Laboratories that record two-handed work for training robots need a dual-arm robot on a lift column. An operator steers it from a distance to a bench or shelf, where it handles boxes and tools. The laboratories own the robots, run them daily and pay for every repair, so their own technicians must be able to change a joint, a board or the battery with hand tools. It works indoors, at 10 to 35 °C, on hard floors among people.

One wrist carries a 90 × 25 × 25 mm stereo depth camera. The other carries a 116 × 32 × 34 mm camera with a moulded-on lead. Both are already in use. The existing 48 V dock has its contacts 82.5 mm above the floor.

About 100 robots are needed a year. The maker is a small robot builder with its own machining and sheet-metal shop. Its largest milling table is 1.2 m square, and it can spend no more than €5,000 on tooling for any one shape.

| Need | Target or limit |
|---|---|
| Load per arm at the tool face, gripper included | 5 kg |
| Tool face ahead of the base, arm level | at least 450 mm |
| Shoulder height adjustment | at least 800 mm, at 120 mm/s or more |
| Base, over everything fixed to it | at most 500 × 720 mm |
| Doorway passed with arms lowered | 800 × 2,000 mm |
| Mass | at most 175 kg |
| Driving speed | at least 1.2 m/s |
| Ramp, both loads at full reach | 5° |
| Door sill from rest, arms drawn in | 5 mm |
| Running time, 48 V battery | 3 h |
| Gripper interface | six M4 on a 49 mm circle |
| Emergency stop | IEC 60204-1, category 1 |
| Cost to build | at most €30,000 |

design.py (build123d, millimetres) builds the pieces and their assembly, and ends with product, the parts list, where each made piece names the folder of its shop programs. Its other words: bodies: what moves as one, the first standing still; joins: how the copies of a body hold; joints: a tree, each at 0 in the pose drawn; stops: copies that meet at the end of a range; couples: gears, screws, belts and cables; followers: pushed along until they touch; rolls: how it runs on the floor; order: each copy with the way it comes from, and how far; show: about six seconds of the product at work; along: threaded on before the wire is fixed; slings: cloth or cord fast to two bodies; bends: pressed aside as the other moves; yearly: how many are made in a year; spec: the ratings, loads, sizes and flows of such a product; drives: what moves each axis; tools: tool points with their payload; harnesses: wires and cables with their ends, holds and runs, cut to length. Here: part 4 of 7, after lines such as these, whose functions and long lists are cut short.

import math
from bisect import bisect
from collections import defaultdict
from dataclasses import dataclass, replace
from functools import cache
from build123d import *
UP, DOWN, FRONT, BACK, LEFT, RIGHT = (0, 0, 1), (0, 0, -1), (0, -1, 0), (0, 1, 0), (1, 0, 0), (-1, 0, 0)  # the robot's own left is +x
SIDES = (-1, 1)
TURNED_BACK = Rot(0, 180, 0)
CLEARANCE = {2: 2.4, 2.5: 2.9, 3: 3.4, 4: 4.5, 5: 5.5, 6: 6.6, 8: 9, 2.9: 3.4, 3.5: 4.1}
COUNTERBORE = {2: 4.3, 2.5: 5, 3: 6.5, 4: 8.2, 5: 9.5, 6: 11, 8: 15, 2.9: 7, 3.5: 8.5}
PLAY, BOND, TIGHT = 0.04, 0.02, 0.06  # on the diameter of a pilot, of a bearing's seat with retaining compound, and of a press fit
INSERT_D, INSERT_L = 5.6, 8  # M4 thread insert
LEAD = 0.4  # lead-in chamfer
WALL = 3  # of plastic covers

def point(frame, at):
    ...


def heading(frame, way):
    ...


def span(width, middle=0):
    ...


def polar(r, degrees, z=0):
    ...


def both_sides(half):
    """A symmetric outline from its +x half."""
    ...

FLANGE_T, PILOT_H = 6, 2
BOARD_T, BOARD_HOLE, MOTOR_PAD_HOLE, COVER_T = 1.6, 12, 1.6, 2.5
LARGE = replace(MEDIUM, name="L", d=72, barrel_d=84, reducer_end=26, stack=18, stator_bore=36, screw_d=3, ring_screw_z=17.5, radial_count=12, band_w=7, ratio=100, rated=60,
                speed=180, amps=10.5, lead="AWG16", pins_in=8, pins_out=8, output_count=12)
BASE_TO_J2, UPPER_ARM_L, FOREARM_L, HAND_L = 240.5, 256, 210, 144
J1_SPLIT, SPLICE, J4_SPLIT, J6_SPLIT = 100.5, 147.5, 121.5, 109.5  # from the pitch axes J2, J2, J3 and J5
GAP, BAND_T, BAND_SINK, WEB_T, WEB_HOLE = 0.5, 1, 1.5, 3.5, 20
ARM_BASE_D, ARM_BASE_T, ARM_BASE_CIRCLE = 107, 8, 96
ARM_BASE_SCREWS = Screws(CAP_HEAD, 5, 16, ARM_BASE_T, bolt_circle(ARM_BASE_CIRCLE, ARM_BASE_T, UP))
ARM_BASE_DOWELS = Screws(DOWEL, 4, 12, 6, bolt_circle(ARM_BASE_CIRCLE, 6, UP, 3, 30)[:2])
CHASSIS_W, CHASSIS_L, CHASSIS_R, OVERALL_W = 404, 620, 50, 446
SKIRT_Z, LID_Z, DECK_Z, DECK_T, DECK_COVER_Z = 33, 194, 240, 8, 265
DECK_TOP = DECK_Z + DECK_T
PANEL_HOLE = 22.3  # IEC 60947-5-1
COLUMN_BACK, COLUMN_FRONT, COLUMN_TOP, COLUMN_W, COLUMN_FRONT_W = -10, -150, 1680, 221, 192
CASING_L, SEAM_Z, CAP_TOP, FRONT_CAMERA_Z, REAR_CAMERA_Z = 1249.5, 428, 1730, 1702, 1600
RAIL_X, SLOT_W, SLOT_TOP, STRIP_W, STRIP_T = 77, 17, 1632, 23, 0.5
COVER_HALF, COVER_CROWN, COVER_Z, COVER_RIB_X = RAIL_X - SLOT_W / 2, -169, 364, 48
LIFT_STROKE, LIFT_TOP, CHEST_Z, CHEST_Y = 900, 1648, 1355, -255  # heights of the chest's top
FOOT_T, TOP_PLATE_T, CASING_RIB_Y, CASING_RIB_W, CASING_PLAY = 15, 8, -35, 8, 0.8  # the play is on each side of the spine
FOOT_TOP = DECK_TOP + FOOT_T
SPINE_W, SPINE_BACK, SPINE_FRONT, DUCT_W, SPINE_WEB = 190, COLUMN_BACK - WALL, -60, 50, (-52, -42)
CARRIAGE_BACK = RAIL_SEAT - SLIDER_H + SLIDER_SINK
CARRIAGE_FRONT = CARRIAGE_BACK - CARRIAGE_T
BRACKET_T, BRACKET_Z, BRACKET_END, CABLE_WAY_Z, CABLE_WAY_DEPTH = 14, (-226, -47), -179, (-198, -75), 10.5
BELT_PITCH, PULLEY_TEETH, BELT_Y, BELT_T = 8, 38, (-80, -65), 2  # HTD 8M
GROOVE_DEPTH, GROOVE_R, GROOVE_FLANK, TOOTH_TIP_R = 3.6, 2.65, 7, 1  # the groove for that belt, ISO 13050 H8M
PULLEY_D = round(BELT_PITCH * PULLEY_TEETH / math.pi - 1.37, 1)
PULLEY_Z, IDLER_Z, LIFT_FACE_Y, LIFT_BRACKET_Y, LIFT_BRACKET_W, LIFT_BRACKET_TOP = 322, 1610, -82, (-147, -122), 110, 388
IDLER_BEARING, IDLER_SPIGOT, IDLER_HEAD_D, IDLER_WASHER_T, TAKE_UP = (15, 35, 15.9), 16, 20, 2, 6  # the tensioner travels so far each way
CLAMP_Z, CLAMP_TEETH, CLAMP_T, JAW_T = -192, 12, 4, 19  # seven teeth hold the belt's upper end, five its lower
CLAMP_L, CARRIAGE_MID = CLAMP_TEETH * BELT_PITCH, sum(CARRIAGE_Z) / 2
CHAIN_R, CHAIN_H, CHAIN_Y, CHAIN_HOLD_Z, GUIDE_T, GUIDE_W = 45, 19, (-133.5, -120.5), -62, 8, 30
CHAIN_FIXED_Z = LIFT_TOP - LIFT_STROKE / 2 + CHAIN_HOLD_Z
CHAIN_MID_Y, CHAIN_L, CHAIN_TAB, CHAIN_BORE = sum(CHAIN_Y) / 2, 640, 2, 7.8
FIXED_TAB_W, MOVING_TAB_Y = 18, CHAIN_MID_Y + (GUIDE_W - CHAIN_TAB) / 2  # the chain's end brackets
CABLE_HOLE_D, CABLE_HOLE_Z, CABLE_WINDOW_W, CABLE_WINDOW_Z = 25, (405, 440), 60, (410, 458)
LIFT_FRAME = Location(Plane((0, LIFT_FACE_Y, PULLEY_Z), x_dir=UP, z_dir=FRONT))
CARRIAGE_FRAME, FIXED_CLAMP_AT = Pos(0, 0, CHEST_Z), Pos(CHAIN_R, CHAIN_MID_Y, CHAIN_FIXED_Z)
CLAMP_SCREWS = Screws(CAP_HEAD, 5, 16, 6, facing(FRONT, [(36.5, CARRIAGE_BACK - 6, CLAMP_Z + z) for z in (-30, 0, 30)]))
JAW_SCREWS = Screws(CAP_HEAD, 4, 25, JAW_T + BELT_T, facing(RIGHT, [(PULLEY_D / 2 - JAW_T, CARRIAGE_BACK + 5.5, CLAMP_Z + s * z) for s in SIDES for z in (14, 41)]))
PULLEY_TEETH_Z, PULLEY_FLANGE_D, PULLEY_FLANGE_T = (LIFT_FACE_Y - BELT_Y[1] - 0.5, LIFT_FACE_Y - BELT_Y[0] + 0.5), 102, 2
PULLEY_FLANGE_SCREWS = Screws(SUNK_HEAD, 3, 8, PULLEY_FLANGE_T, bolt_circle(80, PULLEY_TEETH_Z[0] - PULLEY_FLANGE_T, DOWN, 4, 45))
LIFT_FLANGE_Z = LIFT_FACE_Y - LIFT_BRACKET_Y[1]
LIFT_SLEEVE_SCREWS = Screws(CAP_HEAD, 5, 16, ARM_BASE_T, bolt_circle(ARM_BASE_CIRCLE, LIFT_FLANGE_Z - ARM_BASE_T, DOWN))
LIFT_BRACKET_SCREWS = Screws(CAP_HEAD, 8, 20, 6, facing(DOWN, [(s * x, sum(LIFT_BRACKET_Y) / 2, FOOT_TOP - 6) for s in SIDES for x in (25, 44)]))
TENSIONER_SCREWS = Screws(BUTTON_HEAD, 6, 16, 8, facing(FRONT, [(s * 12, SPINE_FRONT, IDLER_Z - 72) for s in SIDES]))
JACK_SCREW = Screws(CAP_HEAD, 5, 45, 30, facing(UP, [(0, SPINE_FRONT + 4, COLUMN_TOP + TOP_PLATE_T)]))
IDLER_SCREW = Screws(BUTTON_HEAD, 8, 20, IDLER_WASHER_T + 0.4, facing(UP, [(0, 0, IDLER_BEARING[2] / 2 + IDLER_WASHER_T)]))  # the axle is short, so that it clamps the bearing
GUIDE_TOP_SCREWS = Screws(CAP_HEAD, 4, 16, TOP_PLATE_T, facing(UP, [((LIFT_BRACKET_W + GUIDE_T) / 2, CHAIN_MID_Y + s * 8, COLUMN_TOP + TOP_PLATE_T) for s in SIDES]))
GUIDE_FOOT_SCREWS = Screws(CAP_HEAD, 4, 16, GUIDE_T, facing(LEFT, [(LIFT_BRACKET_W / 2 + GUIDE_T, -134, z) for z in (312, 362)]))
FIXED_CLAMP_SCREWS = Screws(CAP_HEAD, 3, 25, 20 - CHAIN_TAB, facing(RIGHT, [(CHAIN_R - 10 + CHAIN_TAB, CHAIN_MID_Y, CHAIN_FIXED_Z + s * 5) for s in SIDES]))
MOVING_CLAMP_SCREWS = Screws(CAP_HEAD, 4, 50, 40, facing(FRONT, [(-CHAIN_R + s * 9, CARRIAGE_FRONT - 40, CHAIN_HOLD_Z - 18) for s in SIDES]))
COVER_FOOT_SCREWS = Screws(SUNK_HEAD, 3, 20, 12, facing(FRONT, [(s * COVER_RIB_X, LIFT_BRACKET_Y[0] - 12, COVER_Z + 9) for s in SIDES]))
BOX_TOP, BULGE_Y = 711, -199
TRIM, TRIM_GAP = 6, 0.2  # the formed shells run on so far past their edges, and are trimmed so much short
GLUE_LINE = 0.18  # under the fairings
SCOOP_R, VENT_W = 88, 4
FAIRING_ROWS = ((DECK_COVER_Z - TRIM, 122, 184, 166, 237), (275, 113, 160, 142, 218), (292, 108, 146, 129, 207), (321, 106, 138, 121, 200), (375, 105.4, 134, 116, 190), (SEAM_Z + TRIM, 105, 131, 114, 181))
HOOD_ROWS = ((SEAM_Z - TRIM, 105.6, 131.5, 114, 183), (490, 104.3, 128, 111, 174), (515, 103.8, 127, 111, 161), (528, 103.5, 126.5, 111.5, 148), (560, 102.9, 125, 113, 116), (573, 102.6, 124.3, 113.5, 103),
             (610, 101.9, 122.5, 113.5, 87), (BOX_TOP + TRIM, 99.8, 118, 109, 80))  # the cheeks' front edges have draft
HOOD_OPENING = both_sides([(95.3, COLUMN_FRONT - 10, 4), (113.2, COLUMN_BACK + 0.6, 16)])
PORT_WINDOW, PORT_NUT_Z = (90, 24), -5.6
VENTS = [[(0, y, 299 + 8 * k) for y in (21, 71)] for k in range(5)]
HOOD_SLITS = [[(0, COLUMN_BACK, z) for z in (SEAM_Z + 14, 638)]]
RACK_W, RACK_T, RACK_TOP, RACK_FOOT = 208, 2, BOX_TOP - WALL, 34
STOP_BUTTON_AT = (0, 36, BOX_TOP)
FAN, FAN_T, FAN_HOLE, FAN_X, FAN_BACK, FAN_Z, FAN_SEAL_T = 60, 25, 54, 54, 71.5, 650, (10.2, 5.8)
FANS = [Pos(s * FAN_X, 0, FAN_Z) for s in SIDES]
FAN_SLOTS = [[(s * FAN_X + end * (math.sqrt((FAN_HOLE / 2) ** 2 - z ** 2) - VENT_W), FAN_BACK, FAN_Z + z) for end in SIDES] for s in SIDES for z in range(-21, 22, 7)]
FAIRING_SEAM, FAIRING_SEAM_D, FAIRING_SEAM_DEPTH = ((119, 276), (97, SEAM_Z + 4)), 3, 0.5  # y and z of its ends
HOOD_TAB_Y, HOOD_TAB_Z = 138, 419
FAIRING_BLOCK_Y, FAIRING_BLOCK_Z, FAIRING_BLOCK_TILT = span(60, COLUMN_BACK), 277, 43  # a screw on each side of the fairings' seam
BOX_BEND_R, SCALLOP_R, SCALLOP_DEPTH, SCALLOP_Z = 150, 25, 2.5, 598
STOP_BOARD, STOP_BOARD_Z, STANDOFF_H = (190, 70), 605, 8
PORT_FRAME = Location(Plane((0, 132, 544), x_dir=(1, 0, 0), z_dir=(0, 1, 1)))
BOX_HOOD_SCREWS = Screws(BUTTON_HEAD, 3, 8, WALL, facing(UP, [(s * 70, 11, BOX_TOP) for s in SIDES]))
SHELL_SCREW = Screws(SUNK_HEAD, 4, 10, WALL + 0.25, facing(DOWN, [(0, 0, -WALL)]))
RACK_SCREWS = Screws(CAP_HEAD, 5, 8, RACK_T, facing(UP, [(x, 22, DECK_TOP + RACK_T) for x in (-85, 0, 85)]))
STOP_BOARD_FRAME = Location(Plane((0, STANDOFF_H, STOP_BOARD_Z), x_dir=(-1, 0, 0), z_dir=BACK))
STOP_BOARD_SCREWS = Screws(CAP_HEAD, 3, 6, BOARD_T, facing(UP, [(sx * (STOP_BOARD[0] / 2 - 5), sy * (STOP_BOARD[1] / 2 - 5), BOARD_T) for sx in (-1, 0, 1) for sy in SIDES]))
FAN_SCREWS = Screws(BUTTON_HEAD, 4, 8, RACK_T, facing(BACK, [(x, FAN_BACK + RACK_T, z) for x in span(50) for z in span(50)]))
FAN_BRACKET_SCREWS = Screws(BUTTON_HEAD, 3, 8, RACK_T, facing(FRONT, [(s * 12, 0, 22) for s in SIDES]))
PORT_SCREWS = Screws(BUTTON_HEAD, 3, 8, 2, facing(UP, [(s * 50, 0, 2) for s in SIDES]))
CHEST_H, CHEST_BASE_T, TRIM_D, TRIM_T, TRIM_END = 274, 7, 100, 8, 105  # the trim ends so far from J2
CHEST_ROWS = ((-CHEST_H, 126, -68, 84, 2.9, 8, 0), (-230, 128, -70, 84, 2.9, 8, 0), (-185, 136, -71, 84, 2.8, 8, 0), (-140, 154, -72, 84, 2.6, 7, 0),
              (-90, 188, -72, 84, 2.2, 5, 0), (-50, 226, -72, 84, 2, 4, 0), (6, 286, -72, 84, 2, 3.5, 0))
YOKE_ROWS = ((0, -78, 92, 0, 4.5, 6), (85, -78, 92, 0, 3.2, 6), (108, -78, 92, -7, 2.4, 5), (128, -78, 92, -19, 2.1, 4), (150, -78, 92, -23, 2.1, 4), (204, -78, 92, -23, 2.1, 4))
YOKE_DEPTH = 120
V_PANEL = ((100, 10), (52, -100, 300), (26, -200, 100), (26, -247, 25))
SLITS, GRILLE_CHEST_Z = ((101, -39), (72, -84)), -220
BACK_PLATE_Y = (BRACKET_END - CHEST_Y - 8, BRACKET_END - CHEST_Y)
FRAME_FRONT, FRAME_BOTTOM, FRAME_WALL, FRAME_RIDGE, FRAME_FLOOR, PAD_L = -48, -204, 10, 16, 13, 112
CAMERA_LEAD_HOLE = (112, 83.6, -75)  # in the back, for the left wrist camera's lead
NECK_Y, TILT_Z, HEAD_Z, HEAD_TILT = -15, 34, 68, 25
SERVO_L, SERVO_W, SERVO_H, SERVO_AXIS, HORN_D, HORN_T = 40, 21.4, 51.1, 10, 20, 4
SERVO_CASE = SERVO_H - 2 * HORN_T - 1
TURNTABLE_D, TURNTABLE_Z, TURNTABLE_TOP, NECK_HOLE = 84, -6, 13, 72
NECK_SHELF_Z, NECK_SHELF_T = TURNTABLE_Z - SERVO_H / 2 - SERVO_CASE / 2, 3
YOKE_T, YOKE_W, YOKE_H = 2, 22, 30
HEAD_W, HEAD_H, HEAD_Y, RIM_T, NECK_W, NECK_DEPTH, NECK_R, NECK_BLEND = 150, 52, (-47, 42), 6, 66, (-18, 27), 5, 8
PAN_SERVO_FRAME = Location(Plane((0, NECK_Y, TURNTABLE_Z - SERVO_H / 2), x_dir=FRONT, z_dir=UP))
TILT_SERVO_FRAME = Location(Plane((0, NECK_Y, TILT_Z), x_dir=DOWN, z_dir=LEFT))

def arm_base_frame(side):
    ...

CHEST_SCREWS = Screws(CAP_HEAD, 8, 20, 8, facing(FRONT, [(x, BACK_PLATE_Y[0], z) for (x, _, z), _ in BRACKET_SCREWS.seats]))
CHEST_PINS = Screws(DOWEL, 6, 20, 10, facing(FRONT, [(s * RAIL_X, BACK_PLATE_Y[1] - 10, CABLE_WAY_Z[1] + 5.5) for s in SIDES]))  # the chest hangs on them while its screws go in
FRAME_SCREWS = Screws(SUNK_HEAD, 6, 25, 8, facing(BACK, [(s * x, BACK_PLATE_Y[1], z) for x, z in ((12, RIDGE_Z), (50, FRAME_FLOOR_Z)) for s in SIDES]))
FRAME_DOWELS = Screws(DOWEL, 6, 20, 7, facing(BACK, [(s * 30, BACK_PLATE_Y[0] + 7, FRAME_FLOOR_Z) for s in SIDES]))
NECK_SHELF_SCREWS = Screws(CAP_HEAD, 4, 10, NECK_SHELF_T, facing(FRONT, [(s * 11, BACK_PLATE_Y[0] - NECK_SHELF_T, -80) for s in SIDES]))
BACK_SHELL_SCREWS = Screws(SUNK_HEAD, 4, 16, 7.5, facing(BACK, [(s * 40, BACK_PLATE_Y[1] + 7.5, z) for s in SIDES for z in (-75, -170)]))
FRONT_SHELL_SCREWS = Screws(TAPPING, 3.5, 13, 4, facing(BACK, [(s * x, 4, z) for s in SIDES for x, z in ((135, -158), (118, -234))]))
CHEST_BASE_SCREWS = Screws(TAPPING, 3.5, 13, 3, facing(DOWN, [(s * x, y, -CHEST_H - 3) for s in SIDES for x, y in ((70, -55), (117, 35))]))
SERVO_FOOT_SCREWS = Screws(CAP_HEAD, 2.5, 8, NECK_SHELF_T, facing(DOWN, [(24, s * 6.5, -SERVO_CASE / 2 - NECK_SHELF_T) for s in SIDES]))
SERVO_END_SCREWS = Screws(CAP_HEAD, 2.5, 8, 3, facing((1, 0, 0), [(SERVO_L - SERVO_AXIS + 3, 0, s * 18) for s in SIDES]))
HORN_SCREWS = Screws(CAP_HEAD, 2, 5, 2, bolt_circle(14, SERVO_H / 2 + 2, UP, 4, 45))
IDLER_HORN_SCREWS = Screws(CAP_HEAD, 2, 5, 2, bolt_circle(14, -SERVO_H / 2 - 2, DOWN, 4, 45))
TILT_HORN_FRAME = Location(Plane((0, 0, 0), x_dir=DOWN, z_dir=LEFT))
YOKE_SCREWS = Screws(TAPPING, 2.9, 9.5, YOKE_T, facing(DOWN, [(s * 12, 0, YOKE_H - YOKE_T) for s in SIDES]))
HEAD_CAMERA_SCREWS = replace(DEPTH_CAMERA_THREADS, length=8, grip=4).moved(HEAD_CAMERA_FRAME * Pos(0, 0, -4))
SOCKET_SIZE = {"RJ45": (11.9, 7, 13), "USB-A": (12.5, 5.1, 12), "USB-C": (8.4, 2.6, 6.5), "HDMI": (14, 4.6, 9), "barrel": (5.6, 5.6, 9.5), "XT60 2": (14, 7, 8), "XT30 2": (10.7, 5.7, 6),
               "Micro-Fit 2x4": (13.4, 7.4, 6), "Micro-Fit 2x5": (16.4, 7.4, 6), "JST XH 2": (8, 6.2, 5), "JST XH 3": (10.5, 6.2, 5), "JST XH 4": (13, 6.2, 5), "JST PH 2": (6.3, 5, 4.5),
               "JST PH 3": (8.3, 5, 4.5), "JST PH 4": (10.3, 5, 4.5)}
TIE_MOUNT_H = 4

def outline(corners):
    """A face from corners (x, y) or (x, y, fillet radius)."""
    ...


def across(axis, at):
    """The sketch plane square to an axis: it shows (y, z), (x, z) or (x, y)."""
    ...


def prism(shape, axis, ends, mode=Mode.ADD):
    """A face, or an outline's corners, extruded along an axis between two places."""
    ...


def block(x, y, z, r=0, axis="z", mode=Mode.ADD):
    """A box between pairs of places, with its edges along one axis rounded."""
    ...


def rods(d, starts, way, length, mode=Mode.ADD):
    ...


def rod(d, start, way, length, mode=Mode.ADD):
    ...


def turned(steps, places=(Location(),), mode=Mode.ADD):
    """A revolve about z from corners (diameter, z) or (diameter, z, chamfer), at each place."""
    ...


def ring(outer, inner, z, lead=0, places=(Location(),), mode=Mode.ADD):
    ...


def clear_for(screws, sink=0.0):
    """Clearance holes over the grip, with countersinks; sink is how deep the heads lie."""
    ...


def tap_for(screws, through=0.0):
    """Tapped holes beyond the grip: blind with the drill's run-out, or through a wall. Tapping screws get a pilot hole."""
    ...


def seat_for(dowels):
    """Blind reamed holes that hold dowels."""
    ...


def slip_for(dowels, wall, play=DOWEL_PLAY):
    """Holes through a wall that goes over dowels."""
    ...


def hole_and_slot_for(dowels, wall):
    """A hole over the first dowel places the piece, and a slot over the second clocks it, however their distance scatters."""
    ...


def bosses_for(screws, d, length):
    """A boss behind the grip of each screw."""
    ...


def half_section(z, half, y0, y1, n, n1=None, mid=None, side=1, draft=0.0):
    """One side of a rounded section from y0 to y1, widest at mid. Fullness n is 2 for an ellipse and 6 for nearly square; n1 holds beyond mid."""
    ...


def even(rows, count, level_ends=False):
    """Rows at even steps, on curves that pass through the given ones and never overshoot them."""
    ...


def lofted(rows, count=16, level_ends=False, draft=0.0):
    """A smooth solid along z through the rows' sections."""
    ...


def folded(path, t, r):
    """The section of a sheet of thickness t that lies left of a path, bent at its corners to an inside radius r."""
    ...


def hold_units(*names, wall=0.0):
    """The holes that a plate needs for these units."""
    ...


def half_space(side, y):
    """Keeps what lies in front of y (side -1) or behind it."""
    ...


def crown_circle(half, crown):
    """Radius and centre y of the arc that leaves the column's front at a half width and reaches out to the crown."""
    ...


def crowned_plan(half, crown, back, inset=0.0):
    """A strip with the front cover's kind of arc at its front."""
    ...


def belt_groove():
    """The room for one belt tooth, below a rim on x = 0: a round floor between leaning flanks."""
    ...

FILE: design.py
def make_belt_jaw():
    """Screwed to the carriage; its grooves take the belt's teeth."""
    face = PULLEY_D / 2
    with BuildPart() as jaw:
        with BuildSketch(across("y", BELT_Y[1])) as rack:
            with Locations((face - JAW_T / 2, CLAMP_Z)):
                Rectangle(JAW_T, CLAMP_L)
            groove = belt_groove()
            with Locations((face, CLAMP_Z)), GridLocations(0, BELT_PITCH, 1, CLAMP_TEETH):
                add(groove, mode=Mode.SUBTRACT)
            fillet(rack.vertices().group_by(Axis.X)[-1].sort_by(Axis.Y)[1:-1], TOOTH_TIP_R)
        extrude(amount=BELT_Y[1] - BELT_Y[0] + 0.5)
        block((face - JAW_T, face + BELT_T), (CARRIAGE_BACK, BELT_Y[0] - 0.5), span(CLAMP_L, CLAMP_Z))
        clear_for(JAW_SCREWS)
        tap_for(CLAMP_SCREWS)
    return jaw.part


def cut_teeth(z):
    groove = belt_groove()
    with BuildSketch(mode=Mode.PRIVATE) as wheel:
        Circle(PULLEY_D / 2)
        with PolarLocations(PULLEY_D / 2, PULLEY_TEETH):
            add(groove, mode=Mode.SUBTRACT)
        fillet(wheel.vertices().sort_by_distance((0, 0, 0))[-2 * PULLEY_TEETH:], TOOTH_TIP_R)
    with BuildSketch(Plane.XY.offset(z[0]), mode=Mode.PRIVATE) as gaps:
        Circle(PULLEY_D / 2 + 1)
        add(wheel.face(), mode=Mode.SUBTRACT)
    extrude(gaps.sketch, z[1] - z[0], mode=Mode.SUBTRACT)


def make_drive_pulley():
    a, b = PULLEY_TEETH_Z
    with BuildPart() as pulley:
        turned([(70, a, 0.5), (PULLEY_D, a), (PULLEY_D, b), (PULLEY_FLANGE_D, b, LEAD), (PULLEY_FLANGE_D, 2, LEAD), (LARGE.d, 2, LEAD), (LARGE.d, 0), (WEB_HOLE, 0), (WEB_HOLE, -WEB_T), (70, -WEB_T)])
        cut_teeth(PULLEY_TEETH_Z)
        clear_for(LARGE.output_screws)
        slip_for(LARGE.output_dowels, WEB_T)
        tap_for(PULLEY_FLANGE_SCREWS)
    return pulley.part


def make_pulley_flange():
    with BuildPart() as flange:
        ring(PULLEY_FLANGE_D, 68, (PULLEY_TEETH_Z[0] - PULLEY_FLANGE_T, PULLEY_TEETH_Z[0]))
        clear_for(PULLEY_FLANGE_SCREWS)
    return flange.part


IDLER_FRAME = Location(Plane((0, sum(BELT_Y) / 2, IDLER_Z), x_dir=UP, z_dir=FRONT))
IDLER_ROOT, IDLER_TEETH_Z = sum(BELT_Y) / 2 - SPINE_FRONT, span(PULLEY_TEETH_Z[1] - PULLEY_TEETH_Z[0])
IDLER_HEAD_Z = IDLER_ROOT - TENSIONER_SCREWS.grip + 0.3
IDLER_FLANGE_AT = Pos(0, 0, IDLER_TEETH_Z[1] + PULLEY_TEETH_Z[0]) * TURNED_BACK


def make_idler():
    """Toothed and flanged like the drive pulley."""
    seat, width, (a, b) = IDLER_BEARING[1] + BOND, IDLER_BEARING[2], IDLER_TEETH_Z
    with BuildPart() as idler:
        back = a - PULLEY_FLANGE_T
        turned([(seat - 4, back), (PULLEY_FLANGE_D, back, LEAD), (PULLEY_FLANGE_D, a, LEAD), (PULLEY_D, a), (PULLEY_D, b), (seat, b, LEAD), (seat, -width / 2), (seat - 4, -width / 2)])
        cut_teeth(IDLER_TEETH_Z)
        tap_for(PULLEY_FLANGE_SCREWS.moved(IDLER_FLANGE_AT))
    return idler.part

def make_idler_axle():
    """Passes through the tensioner's reamed hole from behind; its head is shut in by the spine."""
    bore, spigot, shoulder = IDLER_BEARING[0], IDLER_SPIGOT - PLAY, IDLER_ROOT - 0.3
    with BuildPart() as axle:
        end, rim = IDLER_SCREW.seats[0][0][2] - IDLER_SCREW.grip, IDLER_HEAD_Z + 0.5
        turned([(0, IDLER_HEAD_Z), (IDLER_HEAD_D, IDLER_HEAD_Z, 0.2), (IDLER_HEAD_D, rim), (spigot, rim + (IDLER_HEAD_D - spigot) / 2), (spigot, shoulder - 1), (bore, shoulder),
                (bore, end, LEAD), (0, end)])
        tap_for(IDLER_SCREW)
    return axle.part


def make_idler_spacer():
    """Its wide foot takes the belt's moment into the tensioner."""
    bore, _, width = IDLER_BEARING
    with BuildPart() as spacer:
        turned([(bore + 0.1, IDLER_ROOT, 0.2), (34, IDLER_ROOT, 0.2), (34, IDLER_ROOT + 1.5), (29, IDLER_ROOT + 1.5), (22, -width / 2), (bore + 0.1, -width / 2, 0.2)])
    return spacer.part


def make_idler_washer():
    with BuildPart() as washer:
        ring(22, 8.4, (-IDLER_WASHER_T, 0))
    return washer.part


def make_tensioner():
    """Slides in the spine's groove; a jack screw from the top plate draws it up."""
    with BuildPart() as slide:
        block(span(DUCT_W - 2), (SPINE_FRONT, SPINE_WEB[0]), (IDLER_Z - 92, COLUMN_TOP + TOP_PLATE_T - JACK_SCREW.grip), 3, "y")
        with BuildSketch(across("y", SPINE_WEB[0])):
            with Locations(*[(x, z) for (x, _, z), _ in TENSIONER_SCREWS.seats]):
                SlotCenterToCenter(2 * TAKE_UP, CLEARANCE[6], rotation=90)
        extrude(amount=TENSIONER_SCREWS.grip, mode=Mode.SUBTRACT)
        hole, rim = IDLER_SPIGOT, IDLER_HEAD_Z + 0.5
        turned([(0, rim - 1), (IDLER_HEAD_D + 2, rim - 1), (hole, rim + (IDLER_HEAD_D - hole) / 2), (hole, IDLER_ROOT), (0, IDLER_ROOT)], [IDLER_FRAME], Mode.SUBTRACT)
        tap_for(replace(JACK_SCREW, length=JACK_SCREW.length + TAKE_UP))
    return slide.part


def make_lift_sleeve():
    flange = LIFT_FLANGE_Z - ARM_BASE_T
    with BuildPart() as sleeve:
        turned([(LARGE.d, FLANGE_T + 2, LEAD), (LARGE.barrel_d, FLANGE_T + 2, LEAD), (LARGE.barrel_d, flange, 1), (ARM_BASE_D, flange, 0.5), (ARM_BASE_D, LIFT_FLANGE_Z, 0.5),
                (LARGE.d, LIFT_FLANGE_Z, LEAD)])
        clear_for(LARGE.barrel_screws, BAND_SINK)
        clear_for(LIFT_SLEEVE_SCREWS)
    return sleeve.part


def make_lift_bracket():
    with BuildPart() as bracket:
        block(span(LIFT_BRACKET_W), LIFT_BRACKET_Y, (FOOT_TOP, LIFT_BRACKET_TOP))
        rod(LARGE.d + 1, (0, LIFT_BRACKET_Y[0], PULLEY_Z), BACK, LIFT_BRACKET_Y[1] - LIFT_BRACKET_Y[0], Mode.SUBTRACT)
        for screws in (LIFT_SLEEVE_SCREWS.moved(LIFT_FRAME), LIFT_BRACKET_SCREWS, GUIDE_FOOT_SCREWS, COVER_FOOT_SCREWS):
            tap_for(screws)
    return bracket.part


def make_chain_guide():
    with BuildPart() as bar:
        block((LIFT_BRACKET_W / 2, LIFT_BRACKET_W / 2 + GUIDE_T), span(GUIDE_W, CHAIN_MID_Y), (FOOT_TOP + 30, COLUMN_TOP))
        clear_for(GUIDE_FOOT_SCREWS)
        tap_for(GUIDE_TOP_SCREWS)
        tap_for(FIXED_CLAMP_SCREWS, GUIDE_T)
    return bar.part


def make_energy_chain():
    moving, y = CHEST_Z + CHAIN_HOLD_Z - 18, span(GUIDE_W, CHAIN_MID_Y)
    bend = (CHAIN_L - math.pi * CHAIN_R + CHAIN_FIXED_Z + moving) / 2
    with BuildPart() as chain:
        for wall, mode in ((0, Mode.ADD), (1.5, Mode.SUBTRACT)):
            h = CHAIN_H - 2 * wall
            out = CHAIN_R + h / 2
            prism(folded([(out, CHAIN_FIXED_Z + 9), (out, bend + out), (-out, bend + out), (-out, moving + 9)], h, out - h - 0.5), "y", (y[0] + wall, y[1] - wall), mode)
        block((CHAIN_R + 10 - CHAIN_TAB, CHAIN_R + 10), span(FIXED_TAB_W, CHAIN_MID_Y), (CHAIN_FIXED_Z - 9, CHAIN_FIXED_Z + 14))
        block(span(28, -CHAIN_R), span(CHAIN_TAB, MOVING_TAB_Y), (moving - 5, moving + 14))
        clear_for(FIXED_CLAMP_SCREWS)
        clear_for(MOVING_CLAMP_SCREWS.moved(CARRIAGE_FRAME))
    return chain.part


@cache
def make_tie_mount():
    """The bundle lies along x over its bridge."""
    with BuildPart() as mount:
        block(span(12), span(12), (0, 1), 1.5)
        block(span(7), span(4), (1, TIE_MOUNT_H))
        block(span(3.6), span(4), (1, TIE_MOUNT_H - 1.2), mode=Mode.SUBTRACT)
    return mount.part


@cache
def make_fixed_chain_clamp():
    """One of two like halves, which their screws draw shut on both bundles. Its groove takes the chain's bracket, or the screws' heads."""
    with BuildPart() as clamp:
        block((0, 10), span(GUIDE_W), span(18), 2, "x")
        block((10 - CHAIN_TAB, 10), span(FIXED_TAB_W + 0.4), span(18), mode=Mode.SUBTRACT)
        rods(CHAIN_BORE, [(0, y - CHAIN_MID_Y, -9) for y in CHAIN_Y], UP, 18, Mode.SUBTRACT)
        clear_for(FIXED_CLAMP_SCREWS.moved(FIXED_CLAMP_AT.inverse()))
    return clamp.part


def moving_clamp_layer(y):
    """The moving clamp is a stack that parts through both bundles; a slot in its base takes the chain's bracket."""
    z = CHAIN_HOLD_Z - 18
    with BuildPart() as layer:
        block(span(28, -CHAIN_R), y, span(18, z), 2, "y")
        rods(CHAIN_BORE, [(-CHAIN_R, at, z - 9) for at in CHAIN_Y], UP, 18, Mode.SUBTRACT)
        block(span(28, -CHAIN_R), span(CHAIN_TAB + 0.2, MOVING_TAB_Y), (z - 5, z + 9), mode=Mode.SUBTRACT)
        clear_for(MOVING_CLAMP_SCREWS)
    return layer.part


def make_moving_chain_clamp():
    return moving_clamp_layer((CHAIN_Y[1], CARRIAGE_FRONT))


def make_moving_clamp_saddle():
    return moving_clamp_layer(CHAIN_Y)


def make_moving_clamp_cap():
    return moving_clamp_layer((CARRIAGE_FRONT - MOVING_CLAMP_SCREWS.grip, CHAIN_Y[0]))


# ================================================================ control box
@cache
def box_body(rows, wall=0.0, count=36, nose=0.0):
    """A smooth solid through six-cornered plans; with a wall, the room inside it. A nose carries its sides on forward."""
    fine, plans = even(rows, 20 * (count - 1) + 1), []
    for k, (z, *outside) in enumerate(fine[::20]):
        inside = [[size - math.sqrt(wall ** 2 - (level - z) ** 2) for size in sizes] for level, *sizes in fine if abs(level - z) <= wall]
        front, middle, back, y = (min(sizes) for sizes in zip(*inside))
        ahead = nose * (2 - k / count) - wall
        corner = (front + ahead * (middle - front) / COLUMN_FRONT, COLUMN_FRONT - ahead, 4 + nose / 3 - wall)
        shrunk = (outside[2] - back + outside[3] - y) / 2
        plans.append(across("z", z) * outline(both_sides([corner, (middle, 0, BOX_BEND_R), (back, y, 36 - (shrunk if rows is HOOD_ROWS else wall))])).outer_wire())
    return Solid.make_loft(plans)


def box_side(rows, y, z):
    """The half width of a shell at a place on its side, and how much it narrows per mm of y."""
    _, front, middle, back, end = even(rows, round(rows[-1][0] - rows[0][0]) + 1)[round(z - rows[0][0])]
    ahead, behind = (middle - front) / COLUMN_FRONT, (middle - back) / end
    taper, bend = behind if y > 0 else ahead, max(0, (behind - ahead) / 2 - abs(y) / BOX_BEND_R)
    return middle - y * taper - BOX_BEND_R * bend ** 2 / 2, taper - math.copysign(bend, taper)


def fairing_seam(side):
    """The centre line of the round groove that marks off the rear fairing's back."""
    (y0, z0), (y1, z1) = FAIRING_SEAM
    centres = []
    for z in range(z0, z1 + 1, 6):
        y = y0 + (y1 - y0) * (z - z0) / (z1 - z0)
        (x, taper), (above, _), (below, _) = (box_side(FAIRING_ROWS, y, z + step) for step in (0, 1, -1))
        centres.append(Vector(side * x, y, z) + Vector(side, taper, (below - above) / 2).normalized() * (FAIRING_SEAM_D / 2 - FAIRING_SEAM_DEPTH))
    return Edge.make_spline(centres)


def hood_tab_frame(side):
    """On the fairing's inner face at the tab's screw: x runs up, z into the box."""
    x, taper = box_side(FAIRING_ROWS, HOOD_TAB_Y, HOOD_TAB_Z)
    inward = Vector(-side, -taper, 0).normalized()
    return Location(Plane(Vector(side * x, HOOD_TAB_Y, HOOD_TAB_Z) + inward * SHELL_SCREW.grip, x_dir=UP, z_dir=inward))


@cache
def make_hood_tab():
    """Glued inside the hood's lower edge; the rear fairing is screwed to it."""
    def on_wall(rows, z):
        return z - HOOD_TAB_Z, box_side(FAIRING_ROWS, HOOD_TAB_Y, HOOD_TAB_Z)[0] - box_side(rows, HOOD_TAB_Y, z)[0]

    face = [on_wall(FAIRING_ROWS, HOOD_TAB_Z - 8), on_wall(FAIRING_ROWS, SEAM_Z - 2), on_wall(HOOD_ROWS, SEAM_Z - 1), on_wall(HOOD_ROWS, SEAM_Z + 20)]
    with BuildPart() as tab:
        prism([*face, (face[-1][0], INSERT_L / 2), (8, INSERT_L), (-8, INSERT_L)], "y", span(14))
        rod(INSERT_D, (0, 0, -1), UP, INSERT_L + 1, Mode.SUBTRACT)
    return tab.part


def fairing_block_frame(side, y):
    """On the fairing's inner face at the block's screw: z runs down into the block, and y is level."""
    x, taper = box_side(FAIRING_ROWS, y, FAIRING_BLOCK_Z)
    level, rise, _ = polar(1, FAIRING_BLOCK_TILT)
    flat = Vector(-side, -taper, 0).normalized()
    inward = flat * level + Vector(DOWN) * rise
    return Location(Plane(Vector(side * x, y, FAIRING_BLOCK_Z) + inward * SHELL_SCREW.grip, x_dir=flat * rise + Vector(UP) * level, z_dir=inward))


@cache
def make_fairing_block():
    """Glued on a deck cover, under the fairing's flared foot."""
    level, rise, _ = polar(1, FAIRING_BLOCK_TILT)
    with BuildPart() as foot:
        prism([(6, 0), (-6, 0), (-20, 4), (-20, 2 * INSERT_L), (6, 2 * INSERT_L)], "y", span(12))
        split(bisect_by=Plane((0, 0, (FAIRING_BLOCK_Z - DECK_COVER_Z - GLUE_LINE) / rise - SHELL_SCREW.grip), z_dir=(level, 0, -rise)))
        rod(INSERT_D, (0, 0, 0), UP, INSERT_L + 0.2, Mode.SUBTRACT)
    return foot.part


def cut_slots(lines):
    """Air slots through both sides of a shell."""
    with BuildSketch(Plane.YZ, mode=Mode.PRIVATE) as slots:
        for (_, y0, z0), (_, y1, z1) in lines:
            SlotCenterPoint(((y0 + y1) / 2, (z0 + z1) / 2), (y1, z1), VENT_W)
    extrude(slots.sketch, OVERALL_W / 2, both=True, mode=Mode.SUBTRACT)


def front_fairing_form(wall=0.0):
    """The bulge makes room for the lift's actuator, and is scooped out round the front cover."""
    r, centre = crown_circle(COLUMN_FRONT_W / 2 - 2, BULGE_Y)
    with BuildPart(mode=Mode.PRIVATE) as form:
        rod(2 * (r - wall), (0, centre, DECK_COVER_Z - TRIM), UP, SEAM_Z - DECK_COVER_Z + TRIM)
        half_space(-1, COLUMN_FRONT + 20)
        rod(2 * (SCOOP_R + wall), (-COLUMN_W, COLUMN_FRONT + 1 - SCOOP_R, SEAM_Z), LEFT, 2 * COLUMN_W, Mode.SUBTRACT)
        fillet(form.edges().filter_by(GeomType.BSPLINE), 5 - wall)
        half_space(-1, COLUMN_FRONT + wall + 0.5)
        add(box_body(FAIRING_ROWS, wall))
    return form.part


def cover_opening():
    with BuildSketch(mode=Mode.PRIVATE) as opening:
        add(crowned_plan(COVER_HALF, COVER_CROWN, COLUMN_FRONT + 15, -1))
        fillet(opening.vertices(), 5.5)
    return opening.face()


def make_front_fairing():
    with BuildPart() as shell:
        add(front_fairing_form())
        block(span(OVERALL_W), (-CHASSIS_L, COLUMN_BACK - TRIM_GAP), (DECK_COVER_Z + GLUE_LINE, SEAM_Z - 2 * TRIM_GAP), mode=Mode.INTERSECT)
        add(front_fairing_form(WALL), mode=Mode.SUBTRACT)
        prism(cover_opening(), "z", (COVER_Z - 1, SEAM_Z), Mode.SUBTRACT)
        for s in SIDES:
            clear_for(SHELL_SCREW.moved(fairing_block_frame(s, FAIRING_BLOCK_Y[0])), 1)
    return shell.part


def make_rear_fairing():
    with BuildPart() as shell:
        add(box_body(FAIRING_ROWS))
        block(span(OVERALL_W), (COLUMN_BACK + TRIM_GAP, CHASSIS_L), (DECK_COVER_Z + GLUE_LINE, SEAM_Z - 2 * TRIM_GAP), mode=Mode.INTERSECT)
        add(box_body(FAIRING_ROWS, WALL), mode=Mode.SUBTRACT)
        cut_slots(VENTS)
        for s in SIDES:
            seam = fairing_seam(s)
            with BuildSketch(Plane(seam @ 0, z_dir=seam % 0)):
                Circle(FAIRING_SEAM_D / 2)
            sweep(path=seam, mode=Mode.SUBTRACT)
            for frame in (hood_tab_frame(s), fairing_block_frame(s, FAIRING_BLOCK_Y[1])):
                clear_for(SHELL_SCREW.moved(frame), 1)
    return shell.part


def hood_form(wall=0.0):
    with BuildPart(mode=Mode.PRIVATE) as form:
        add(box_body(HOOD_ROWS, wall, 30, 15))
        back = HOOD_ROWS[-1][4] + 6 - wall
        prism([(BULGE_Y, 0), (200, 0), (200, 640), (back, 640), (back, BOX_TOP - wall, 30 - wall), (BULGE_Y, BOX_TOP - wall)], "x", span(OVERALL_W), Mode.INTERSECT)
        for s in SIDES:  # a scallop runs out down each side
            low, high = (Vector(s * (box_side(HOOD_ROWS, 0, z)[0] + SCALLOP_R - depth), 0, z) for z, depth in ((SCALLOP_Z, 0), (BOX_TOP, SCALLOP_DEPTH)))
            rod(2 * (SCALLOP_R + wall), low - (high - low) / 4, high - low, 1.5 * (high - low).length, Mode.SUBTRACT)
        top = [f for f in form.faces() if f.geom_type != GeomType.BSPLINE and f.bounding_box().min.Z > 650]
        fillet([e for f in top for e in f.edges() if sum(e in g.edges() for g in top) == 1], 5 - wall)
    return form.part


def make_box_hood():
    """The control box's upper shell; its cheeks reach forward along the column."""
    with BuildPart() as hood:
        add(hood_form())
        block(span(OVERALL_W), (COLUMN_FRONT, CHASSIS_L), (SEAM_Z, CAP_TOP), mode=Mode.INTERSECT)
        add(hood_form(WALL), mode=Mode.SUBTRACT)
        prism(HOOD_OPENING, "z", (BOX_TOP - 8, BOX_TOP), Mode.SUBTRACT)
        cut_slots(HOOD_SLITS)
        with BuildSketch(across("y", FAN_BACK)):  # the fans blow the warm air out by these
            for (x0, _, z), (x1, _, _) in FAN_SLOTS:
                SlotCenterPoint(((x0 + x1) / 2, z), (x1, z), VENT_W)
        extrude(amount=-FAN_T, mode=Mode.SUBTRACT)
        with BuildSketch(Plane(PORT_FRAME)):
            RectangleRounded(*PORT_WINDOW, 3.5)
        extrude(amount=6, both=True, mode=Mode.SUBTRACT)
        rods(CLEARANCE[PORT_SCREWS.d], [at for at, _ in PORT_SCREWS.moved(PORT_FRAME).seats], heading(PORT_FRAME, DOWN), 8, Mode.SUBTRACT)
        rod(PANEL_HOLE, STOP_BUTTON_AT, DOWN, WALL, Mode.SUBTRACT)
        clear_for(BOX_HOOD_SCREWS)
    return hood.part


PORTS = {"net": ("RJ45", 33), "video": ("HDMI", 10), "usb": ("USB-A", -13), "usb2": ("USB-A", -33)}
PORT_DEPTH = 26


def make_port_panel():
    with BuildPart() as panel:
        block(span(110), span(34), (0, 2), 4)
        block(span(PORT_WINDOW[0] - 1), span(PORT_WINDOW[1] - 1), (-PORT_DEPTH, 0), 3)
        for by, x in PORTS.values():
            w, h, depth = SOCKET_SIZE[by]
            for z in ((2 - depth, 2), (-PORT_DEPTH, depth - PORT_DEPTH)):
                block(span(w, x), span(h), z, mode=Mode.SUBTRACT)
        clear_for(PORT_SCREWS)
    return panel.part


RACK_UNITS = ("Converter 24 V", "Converter 12 V", "Arm controller", "Lower hub", "Ethernet switch", "Main computer", "Brake chopper")


def make_rack():
    with BuildPart() as rack:
        prism(folded([(19, RACK_TOP), (0, RACK_TOP), (0, DECK_TOP), (RACK_FOOT, DECK_TOP)], RACK_T, RACK_T), "x", span(RACK_W))
        block(span(CABLE_WINDOW_W), (0, RACK_T), CABLE_WINDOW_Z, 8, "y", Mode.SUBTRACT)
        hold_units(*RACK_UNITS)
        rods(4.2, [(x, 0, z) for (x, _, z), _ in STOP_BOARD_SCREWS.moved(STOP_BOARD_FRAME).seats], BACK, RACK_T, Mode.SUBTRACT)
        for screws in (RACK_SCREWS, *(FAN_BRACKET_SCREWS.moved(at) for at in FANS)):
            clear_for(screws)
        rods(4.2, [(x, y, RACK_TOP) for (x, y, _), _ in BOX_HOOD_SCREWS.seats], DOWN, RACK_T, Mode.SUBTRACT)
    return rack.part


@cache
def make_fan_bracket():
    """Holds a fan behind the hood's grille, so that the hood lifts off without it; the origin is on the rack's face, on the fan's axis."""
    top, back = FAN / 2 + 7, FAN_BACK + RACK_T
    with BuildPart() as bracket:
        prism(folded([(back, -FAN / 2 - 2), (back, top), (RACK_T, top), (RACK_T, 14)], RACK_T, RACK_T), "x", span(FAN + 4))
        rod(FAN_HOLE, (0, FAN_BACK, 0), BACK, RACK_T, Mode.SUBTRACT)
        rods(4.2, [at for at, _ in FAN_BRACKET_SCREWS.seats], BACK, 2 * RACK_T, Mode.SUBTRACT)
        clear_for(FAN_SCREWS)
    return bracket.part


@cache
def make_fan():
    with BuildPart() as fan:
        block(span(FAN), (FAN_BACK - FAN_T, FAN_BACK), span(FAN), 4, "y")
        rod(FAN - 3, (0, FAN_BACK, 0), FRONT, FAN_T, Mode.SUBTRACT)
        rod(28, (0, FAN_BACK, 0), FRONT, FAN_T - 1)
        for x, z in ((FAN - 1, 3), (3, FAN - 1)):
            block(span(x), (FAN_BACK - 3, FAN_BACK), span(z))
        tap_for(FAN_SCREWS)
    return fan.part


@cache
def make_fan_seal():
    """Drawn as the hood's sloping back squeezes it."""
    with BuildPart() as seal:
        (low, high), (thick, thin) = span(FAN + 4), FAN_SEAL_T
        prism([(low, 0), (high, 0), (high, thin), (low, thick)], "y", (low, high))
        block((low, high), (low, high), (0, thick), 24, mode=Mode.INTERSECT)
        rod(FAN_HOLE, (0, 0, 0), UP, thick, Mode.SUBTRACT)
        rods(COUNTERBORE[4], [(x, z, 0) for (x, _, z), _ in FAN_SCREWS.seats], UP, thick, Mode.SUBTRACT)
    return seal.part


@cache
def make_clinch_nut():
    """Its knurled shank stands in the sheet, above z = 0."""
    with BuildPart() as nut:
        turned([(3, -1.5), (6.3, -1.5), (6.3, 0), (4.2 + TIGHT, 0), (4.2 + TIGHT, 1.4), (3, 1.4)])
    return nut.part


@cache
def make_nut():
    with BuildPart() as nut:
        with BuildSketch():
            RegularPolygon(5.5 / 2, 6, major_radius=False)
            Circle(1.5, mode=Mode.SUBTRACT)
        extrude(amount=2.4)
    return nut.part


@cache
def make_standoff():
    with BuildPart() as standoff:
        ring(4.2, 3, (0, STANDOFF_H))
    return standoff.part


def make_stop_board():
    with BuildPart() as board:
        block(span(STOP_BOARD[0]), span(STOP_BOARD[1]), (0, BOARD_T))
        rods(3.2, [at for at, _ in STOP_BOARD_SCREWS.seats], DOWN, BOARD_T, Mode.SUBTRACT)
    return board.part


# ================================================================ chest and head
def trunk(wall=0.0):
    slopes = [(b[1] - a[1]) / (b[0] - a[0]) for a, b in zip(CHEST_ROWS[:1] + CHEST_ROWS, CHEST_ROWS[1:] + CHEST_ROWS[-1:])]
    return lofted([(z, half - wall * math.hypot(1, slope), front + wall, back - wall, *rest) for (z, half, front, back, *rest), slope in zip(CHEST_ROWS, slopes)], 12)


def chest_body(wall=0.0):
    """The flaring trunk, rounded over by the line of the shoulders and cut off square to each arm."""
    rows = [(x, YOKE_DEPTH + top - wall, front + wall, back - wall, n, n1, 0) for x, front, back, top, n, n1 in sorted(both_sides(YOKE_ROWS))]
    with BuildPart(mode=Mode.PRIVATE) as above:
        block(span(2 * YOKE_ROWS[-1][0] - 2), span(300), (20 - YOKE_DEPTH, 20))
        add(Plane((0, 0, -YOKE_DEPTH), x_dir=DOWN, z_dir=LEFT) * lofted(rows, 27), mode=Mode.SUBTRACT)
    with BuildPart(mode=Mode.PRIVATE) as body:
        add(trunk(wall))
        for s in SIDES:
            split(bisect_by=Plane(arm_base_frame(s) * Pos(0, 0, BASE_TO_J2 - TRIM_END - wall)), keep=Keep.BOTTOM)
        add(above.part, mode=Mode.SUBTRACT)
        floor = TURNTABLE_Z - 2 - wall
        turned([(0, floor), (TURNTABLE_D + 6 + wall, floor), (TURNTABLE_D + 50 + wall, floor + 14), (0, floor + 14)], [Pos(0, NECK_Y)], Mode.SUBTRACT)  # the dish round the neck
    return body.part


@cache
def chest_shell():
    with BuildPart(mode=Mode.PRIVATE) as shell:
        add(chest_body())
        add(chest_body(WALL), mode=Mode.SUBTRACT)
        turned([(0, 110), (LARGE.barrel_d + 1, 110), (LARGE.barrel_d + 1, 150), (0, 150)], [arm_base_frame(s) for s in SIDES], Mode.SUBTRACT)
        rod(NECK_HOLE, (0, NECK_Y, 0), DOWN, 20, Mode.SUBTRACT)
        bosses_for(CHEST_BASE_SCREWS, 13, 14)
        tap_for(CHEST_BASE_SCREWS)
        rods(15, [(x, -12, z) for (x, _, z), _ in FRONT_SHELL_SCREWS.seats], BACK, 12 + FRONT_SHELL_SCREWS.grip)
    return shell.part


def make_chest_front():
    with BuildPart() as shell:
        add(chest_shell())
        half_space(-1, 0)
        with BuildPart(mode=Mode.SUBTRACT):  # the sunken V
            prism(both_sides(V_PANEL), "y", (-90, -55))
            add(Pos(0, 1, 0) * trunk(), mode=Mode.SUBTRACT)
        with BuildSketch(across("y", -40)):
            for s in SIDES:
                SlotCenterPoint((s * (SLITS[0][0] + SLITS[1][0]) / 2, (SLITS[0][1] + SLITS[1][1]) / 2), (s * SLITS[0][0], SLITS[0][1]), 2)
            with Locations((0, GRILLE_CHEST_Z)):  # the speaker's whorl of holes
                for r, d, turn in ((13, 2, 0), (16, 2.6, 9), (19.5, 3.2, 18)):
                    with PolarLocations(r, 14, turn):
                        Circle(d / 2)
        extrude(amount=50, mode=Mode.SUBTRACT)
        tap_for(FRONT_SHELL_SCREWS)
    return shell.part


def make_chest_back():
    with BuildPart() as shell:
        add(chest_shell())
        half_space(1, 0)
        turned([(0, -BACK_SHELL_SCREWS.grip), (16, -BACK_SHELL_SCREWS.grip), (16, -1), (0, -1)], BACK_SHELL_SCREWS.planes)
        clear_for(BACK_SHELL_SCREWS, 1)
        clear_for(FRONT_SHELL_SCREWS, 90)
        rod(CABLE_HOLE_D + 7, CAMERA_LEAD_HOLE, FRONT, 7)
        rod(CABLE_HOLE_D, CAMERA_LEAD_HOLE, FRONT, 7, Mode.SUBTRACT)
        for s in SIDES:
            block(span(BRACKET_T + 4, s * RAIL_X), (BACK_PLATE_Y[0], 90), (BRACKET_Z[0] - 1, BRACKET_Z[1] + 1), mode=Mode.SUBTRACT)
    return shell.part


def make_chest_base():
    """The black rim under the chest, with its tongue in front."""
    z, half, front, back, *fullness = CHEST_ROWS[0]
    with BuildPart() as base:
        for grown, depth, mode in ((1.5, CHEST_BASE_T, Mode.ADD), (-18, CHEST_BASE_T - 2.5, Mode.SUBTRACT)):
            extrude(Face(Wire([half_section(z, half + grown, front - grown, back - max(-grown, 0), *fullness, side=s) for s in SIDES])), depth, dir=DOWN, mode=mode)
        with BuildSketch(across("y", front - 0.8)):
            with Locations((0, z - 18)):
                Circle(26)
            with Locations((0, z - CHEST_BASE_T)):
                Rectangle(42, 20, align=(Align.CENTER, Align.MIN), mode=Mode.INTERSECT)
        extrude(amount=1.6)
        clear_for(CHEST_BASE_SCREWS, CHEST_BASE_T)
    return base.part


@cache
def make_shoulder_trim():
    bore, relief = LARGE.barrel_d - 2 * BAND_T + 0.2, LARGE.barrel_d + 2
    with BuildPart() as trim:
        a, step = BASE_TO_J2 - TRIM_END, BASE_TO_J2 - J1_SPLIT - GAP
        turned([(bore, a, LEAD), (TRIM_D, a, 0.5), (TRIM_D, a + TRIM_T, 1), (relief, a + TRIM_T), (relief, step), (bore, step)])
    return trim.part


def chest_frame_section():
    """A hollow gable whose slopes are the arms' pads; ridge and floor are thicker, for the back plate's screws and dowels."""
    upper, lower = (point(arm_base_frame(1), (s * PAD_L / 2, 0, 0))[::2] for s in (1, -1))
    inner = upper[0] + upper[1] - FRAME_WALL * math.sqrt(2)
    top, floor = upper[1] - FRAME_RIDGE, FRAME_BOTTOM + FRAME_FLOOR
    with BuildSketch(mode=Mode.PRIVATE) as section:
        add(outline(both_sides([(*upper, 2), (*lower, 2), (lower[0] - FRAME_WALL, FRAME_BOTTOM, 2)])))
        add(outline(both_sides([(inner - top, top, 4), (inner - floor, floor, 3)])), mode=Mode.SUBTRACT)
    return section.face()


def make_chest_frame():
    with BuildPart() as frame:
        prism(chest_frame_section(), "y", (FRAME_FRONT, BACK_PLATE_Y[0]))
        for s in SIDES:
            pad = arm_base_frame(s)
            tap_for(ARM_BASE_SCREWS.moved(pad), 2 * ARM_BASE_SCREWS.length)
            seat_for(ARM_BASE_DOWELS.moved(pad))
            rod(CABLE_HOLE_D, point(pad, (0, 0, 0)), heading(pad, DOWN), FRAME_WALL, Mode.SUBTRACT)
        tap_for(FRAME_SCREWS)
        seat_for(FRAME_DOWELS)
        hold_units("Voice module", wall=FRAME_FLOOR)
    return frame.part

def make_chest_plate():
    with BuildPart() as plate:
        low, high = CABLE_WAY_Z[0] + 8, -135
        prism(both_sides([(72, -258, 6), (87, -228, 6), (87, low, 2), (62, low, 5), (62, high, 5), (87, high, 2), (87, BRACKET_Z[1], 6)]), "y", BACK_PLATE_Y)
        slip_for(CHEST_PINS, CHEST_SCREWS.grip, 0.3)
        clear_for(CHEST_SCREWS)
        clear_for(FRAME_SCREWS)
        hole_and_slot_for(FRAME_DOWELS, FRAME_SCREWS.grip)
        tap_for(NECK_SHELF_SCREWS, 8)
        tap_for(BACK_SHELL_SCREWS, 8)
        hold_units("Chest hub", "Servo adapter", wall=8)
    return plate.part


def make_neck_shelf():
    y, z = BACK_PLATE_Y[0] - NECK_SHELF_T, NECK_SHELF_Z - NECK_SHELF_T
    with BuildPart() as shelf:
        prism(folded([(NECK_Y - 31, z), (y, z), (y, -92)], NECK_SHELF_T, NECK_SHELF_T + 1), "x", span(50))
        rods(6.5, [(x, NECK_Y, z) for (x, _, _), _ in SERVO_END_SCREWS.moved(TILT_SERVO_FRAME).seats], UP, NECK_SHELF_T, Mode.SUBTRACT)  # for the driver
        rod(HORN_D + 3, (0, NECK_Y, z), UP, NECK_SHELF_T, Mode.SUBTRACT)
        clear_for(SERVO_FOOT_SCREWS.moved(PAN_SERVO_FRAME))
        clear_for(NECK_SHELF_SCREWS)
    return shelf.part


SERVO_SOCKETS = {"in": (12, SERVO_W / 2, -8), "out": (12, SERVO_W / 2, 8)}


@cache
def make_servo_case():
    """The axis is z; the case's long end lies along +x."""
    with BuildPart() as case:
        block((-SERVO_AXIS, SERVO_L - SERVO_AXIS), span(SERVO_W), span(SERVO_CASE), 2)
        rod(6.1, (0, 0, -SERVO_H / 2), UP, SERVO_H, Mode.SUBTRACT)
        w, h, depth = SOCKET_SIZE["JST PH 3"]
        with Locations(*SERVO_SOCKETS.values()):
            Box(h, 2 * depth, w, mode=Mode.SUBTRACT)
        tap_for(SERVO_FOOT_SCREWS)
        tap_for(SERVO_END_SCREWS)
    return case.part


@cache
def make_servo_horn():
    """The driven horn and the idler disc opposite."""
    half = [(6, SERVO_CASE / 2 + 0.1), (10, SERVO_CASE / 2 + 0.1), (10, SERVO_H / 2 - HORN_T), (HORN_D, SERVO_H / 2 - HORN_T), (HORN_D, SERVO_H / 2), (0, SERVO_H / 2)]
    with BuildPart() as horn:
        turned(half + [(d, -z) for d, z in reversed(half)])
        tap_for(HORN_SCREWS, HORN_T - 0.3)
        tap_for(IDLER_HORN_SCREWS, HORN_T - 0.3)
    return horn.part


def make_turntable():
    """A low dome on the pan servo's horn, in which the tilt servo stands."""
    seat = TILT_Z + SERVO_AXIS - SERVO_L
    with BuildPart() as table:
        rod(TURNTABLE_D, (0, NECK_Y, TURNTABLE_Z), UP, TURNTABLE_TOP - TURNTABLE_Z)
        fillet(table.edges().group_by(Axis.Z)[-1], 14)
        block(span(SERVO_CASE + 0.6), span(SERVO_W + 0.6, NECK_Y), (seat, TURNTABLE_TOP), mode=Mode.SUBTRACT)
        block(span(26), span(14, NECK_Y + 22), (TURNTABLE_Z, TURNTABLE_TOP), 5, mode=Mode.SUBTRACT)
        clear_for(HORN_SCREWS.moved(PAN_SERVO_FRAME), 20)
        clear_for(SERVO_END_SCREWS.moved(TILT_SERVO_FRAME), 20)
    return table.part


def make_head_yoke():
    x = SERVO_H / 2
    with BuildPart() as yoke:
        prism(folded([(-x, -YOKE_W / 2), (-x, YOKE_H - YOKE_T), (x, YOKE_H - YOKE_T), (x, -YOKE_W / 2)], YOKE_T, YOKE_T), "y", span(YOKE_W))
        prism(both_sides([(YOKE_W / 2, -YOKE_W / 2, 9), (YOKE_W / 2, YOKE_H)]), "x", span(NECK_W), Mode.INTERSECT)
        for screws in (HORN_SCREWS.moved(TILT_HORN_FRAME), IDLER_HORN_SCREWS.moved(TILT_HORN_FRAME), YOKE_SCREWS):
            clear_for(screws)
    return yoke.part


def head_outline(inset=0.0):
    with BuildSketch(mode=Mode.PRIVATE) as face:
        with Locations((0, HEAD_Z)):
            SlotOverall(HEAD_W - 2 * inset, HEAD_H - 2 * inset)
    return face.face()


def head_form(inset=0.0):
    """Its back is half round in plan, so that it passes the column when it pans and tilts at once"""
    centre = HEAD_Y[1] - HEAD_W / 2
    with BuildPart(mode=Mode.PRIVATE) as form:
        prism(head_outline(inset), "y", (HEAD_Y[0], centre))
        with BuildSketch(across("y", centre)):
            add(head_outline(inset))
            split(bisect_by=Plane.YZ)
        revolve(axis=Axis((0, centre, 0), UP), revolution_arc=180)
    return form.part


def make_head_shell():
    """Head and neck cover in one; the origin is on the tilt axis."""
    (front, back), wall = NECK_DEPTH, 2.5
    with BuildPart() as head:
        add(head_form())
        prism([(front, HEAD_Z), (front, 5), (-13, -14, 12), (13, -14, 12), (back, 20), (back, HEAD_Z)], "x", span(NECK_W))
        fillet(head.edges().filter_by(Axis.Z).filter_by_position(Axis.Y, front - GAP, front + GAP), NECK_R)
        throat = head.edges().filter_by_position(Axis.X, *span(NECK_W + GAP)).filter_by_position(Axis.Y, front - GAP, back + GAP)
        fillet(throat.filter_by_position(Axis.Z, HEAD_Z - HEAD_H / 2 - GAP, HEAD_Z), NECK_BLEND)
        with BuildPart(mode=Mode.SUBTRACT):
            add(head_form(wall))
            inside = span(SERVO_H + 2 * YOKE_T + 0.6)
            prism([(front + wall, HEAD_Z), (front + wall, 5), (front - 1, 5), (front - 1, -20), (back + 1, -20), (back + 1, 20), (back - wall, 20), (back - wall, HEAD_Z)], "x", inside)
            rods(10.5, [(x, y - HEAD_CAMERA_SCREWS.grip, z) for (x, y, z), _ in HEAD_CAMERA_SCREWS.seats], BACK, HEAD_W, Mode.SUBTRACT)  # leaves the camera's bosses
        block(span(NECK_W - 2), (front + 1, 6), (YOKE_H, YOKE_H + 10))
        tap_for(YOKE_SCREWS)
        rod(19.5, (-NECK_W / 2, 0, 0), LEFT, NECK_W, Mode.SUBTRACT)  # reaches the horns' screws
        clear_for(HEAD_CAMERA_SCREWS, HEAD_W)
    return head.part


def make_head_rim():
    with BuildPart() as rim:
        prism(head_outline(), "y", (HEAD_Y[0] - RIM_T, HEAD_Y[0]))
        chamfer(rim.edges().group_by(Axis.Y)[0], 1)
        prism(head_outline(2.7), "y", (HEAD_Y[0], HEAD_Y[0] + 4))
        prism(head_outline(2.5), "y", (HEAD_Y[0] - RIM_T, HEAD_Y[0] - RIM_T + WALL), Mode.SUBTRACT)
        prism(head_outline(6), "y", (HEAD_Y[0] - RIM_T, HEAD_Y[0] + 4), Mode.SUBTRACT)
    return rim.part
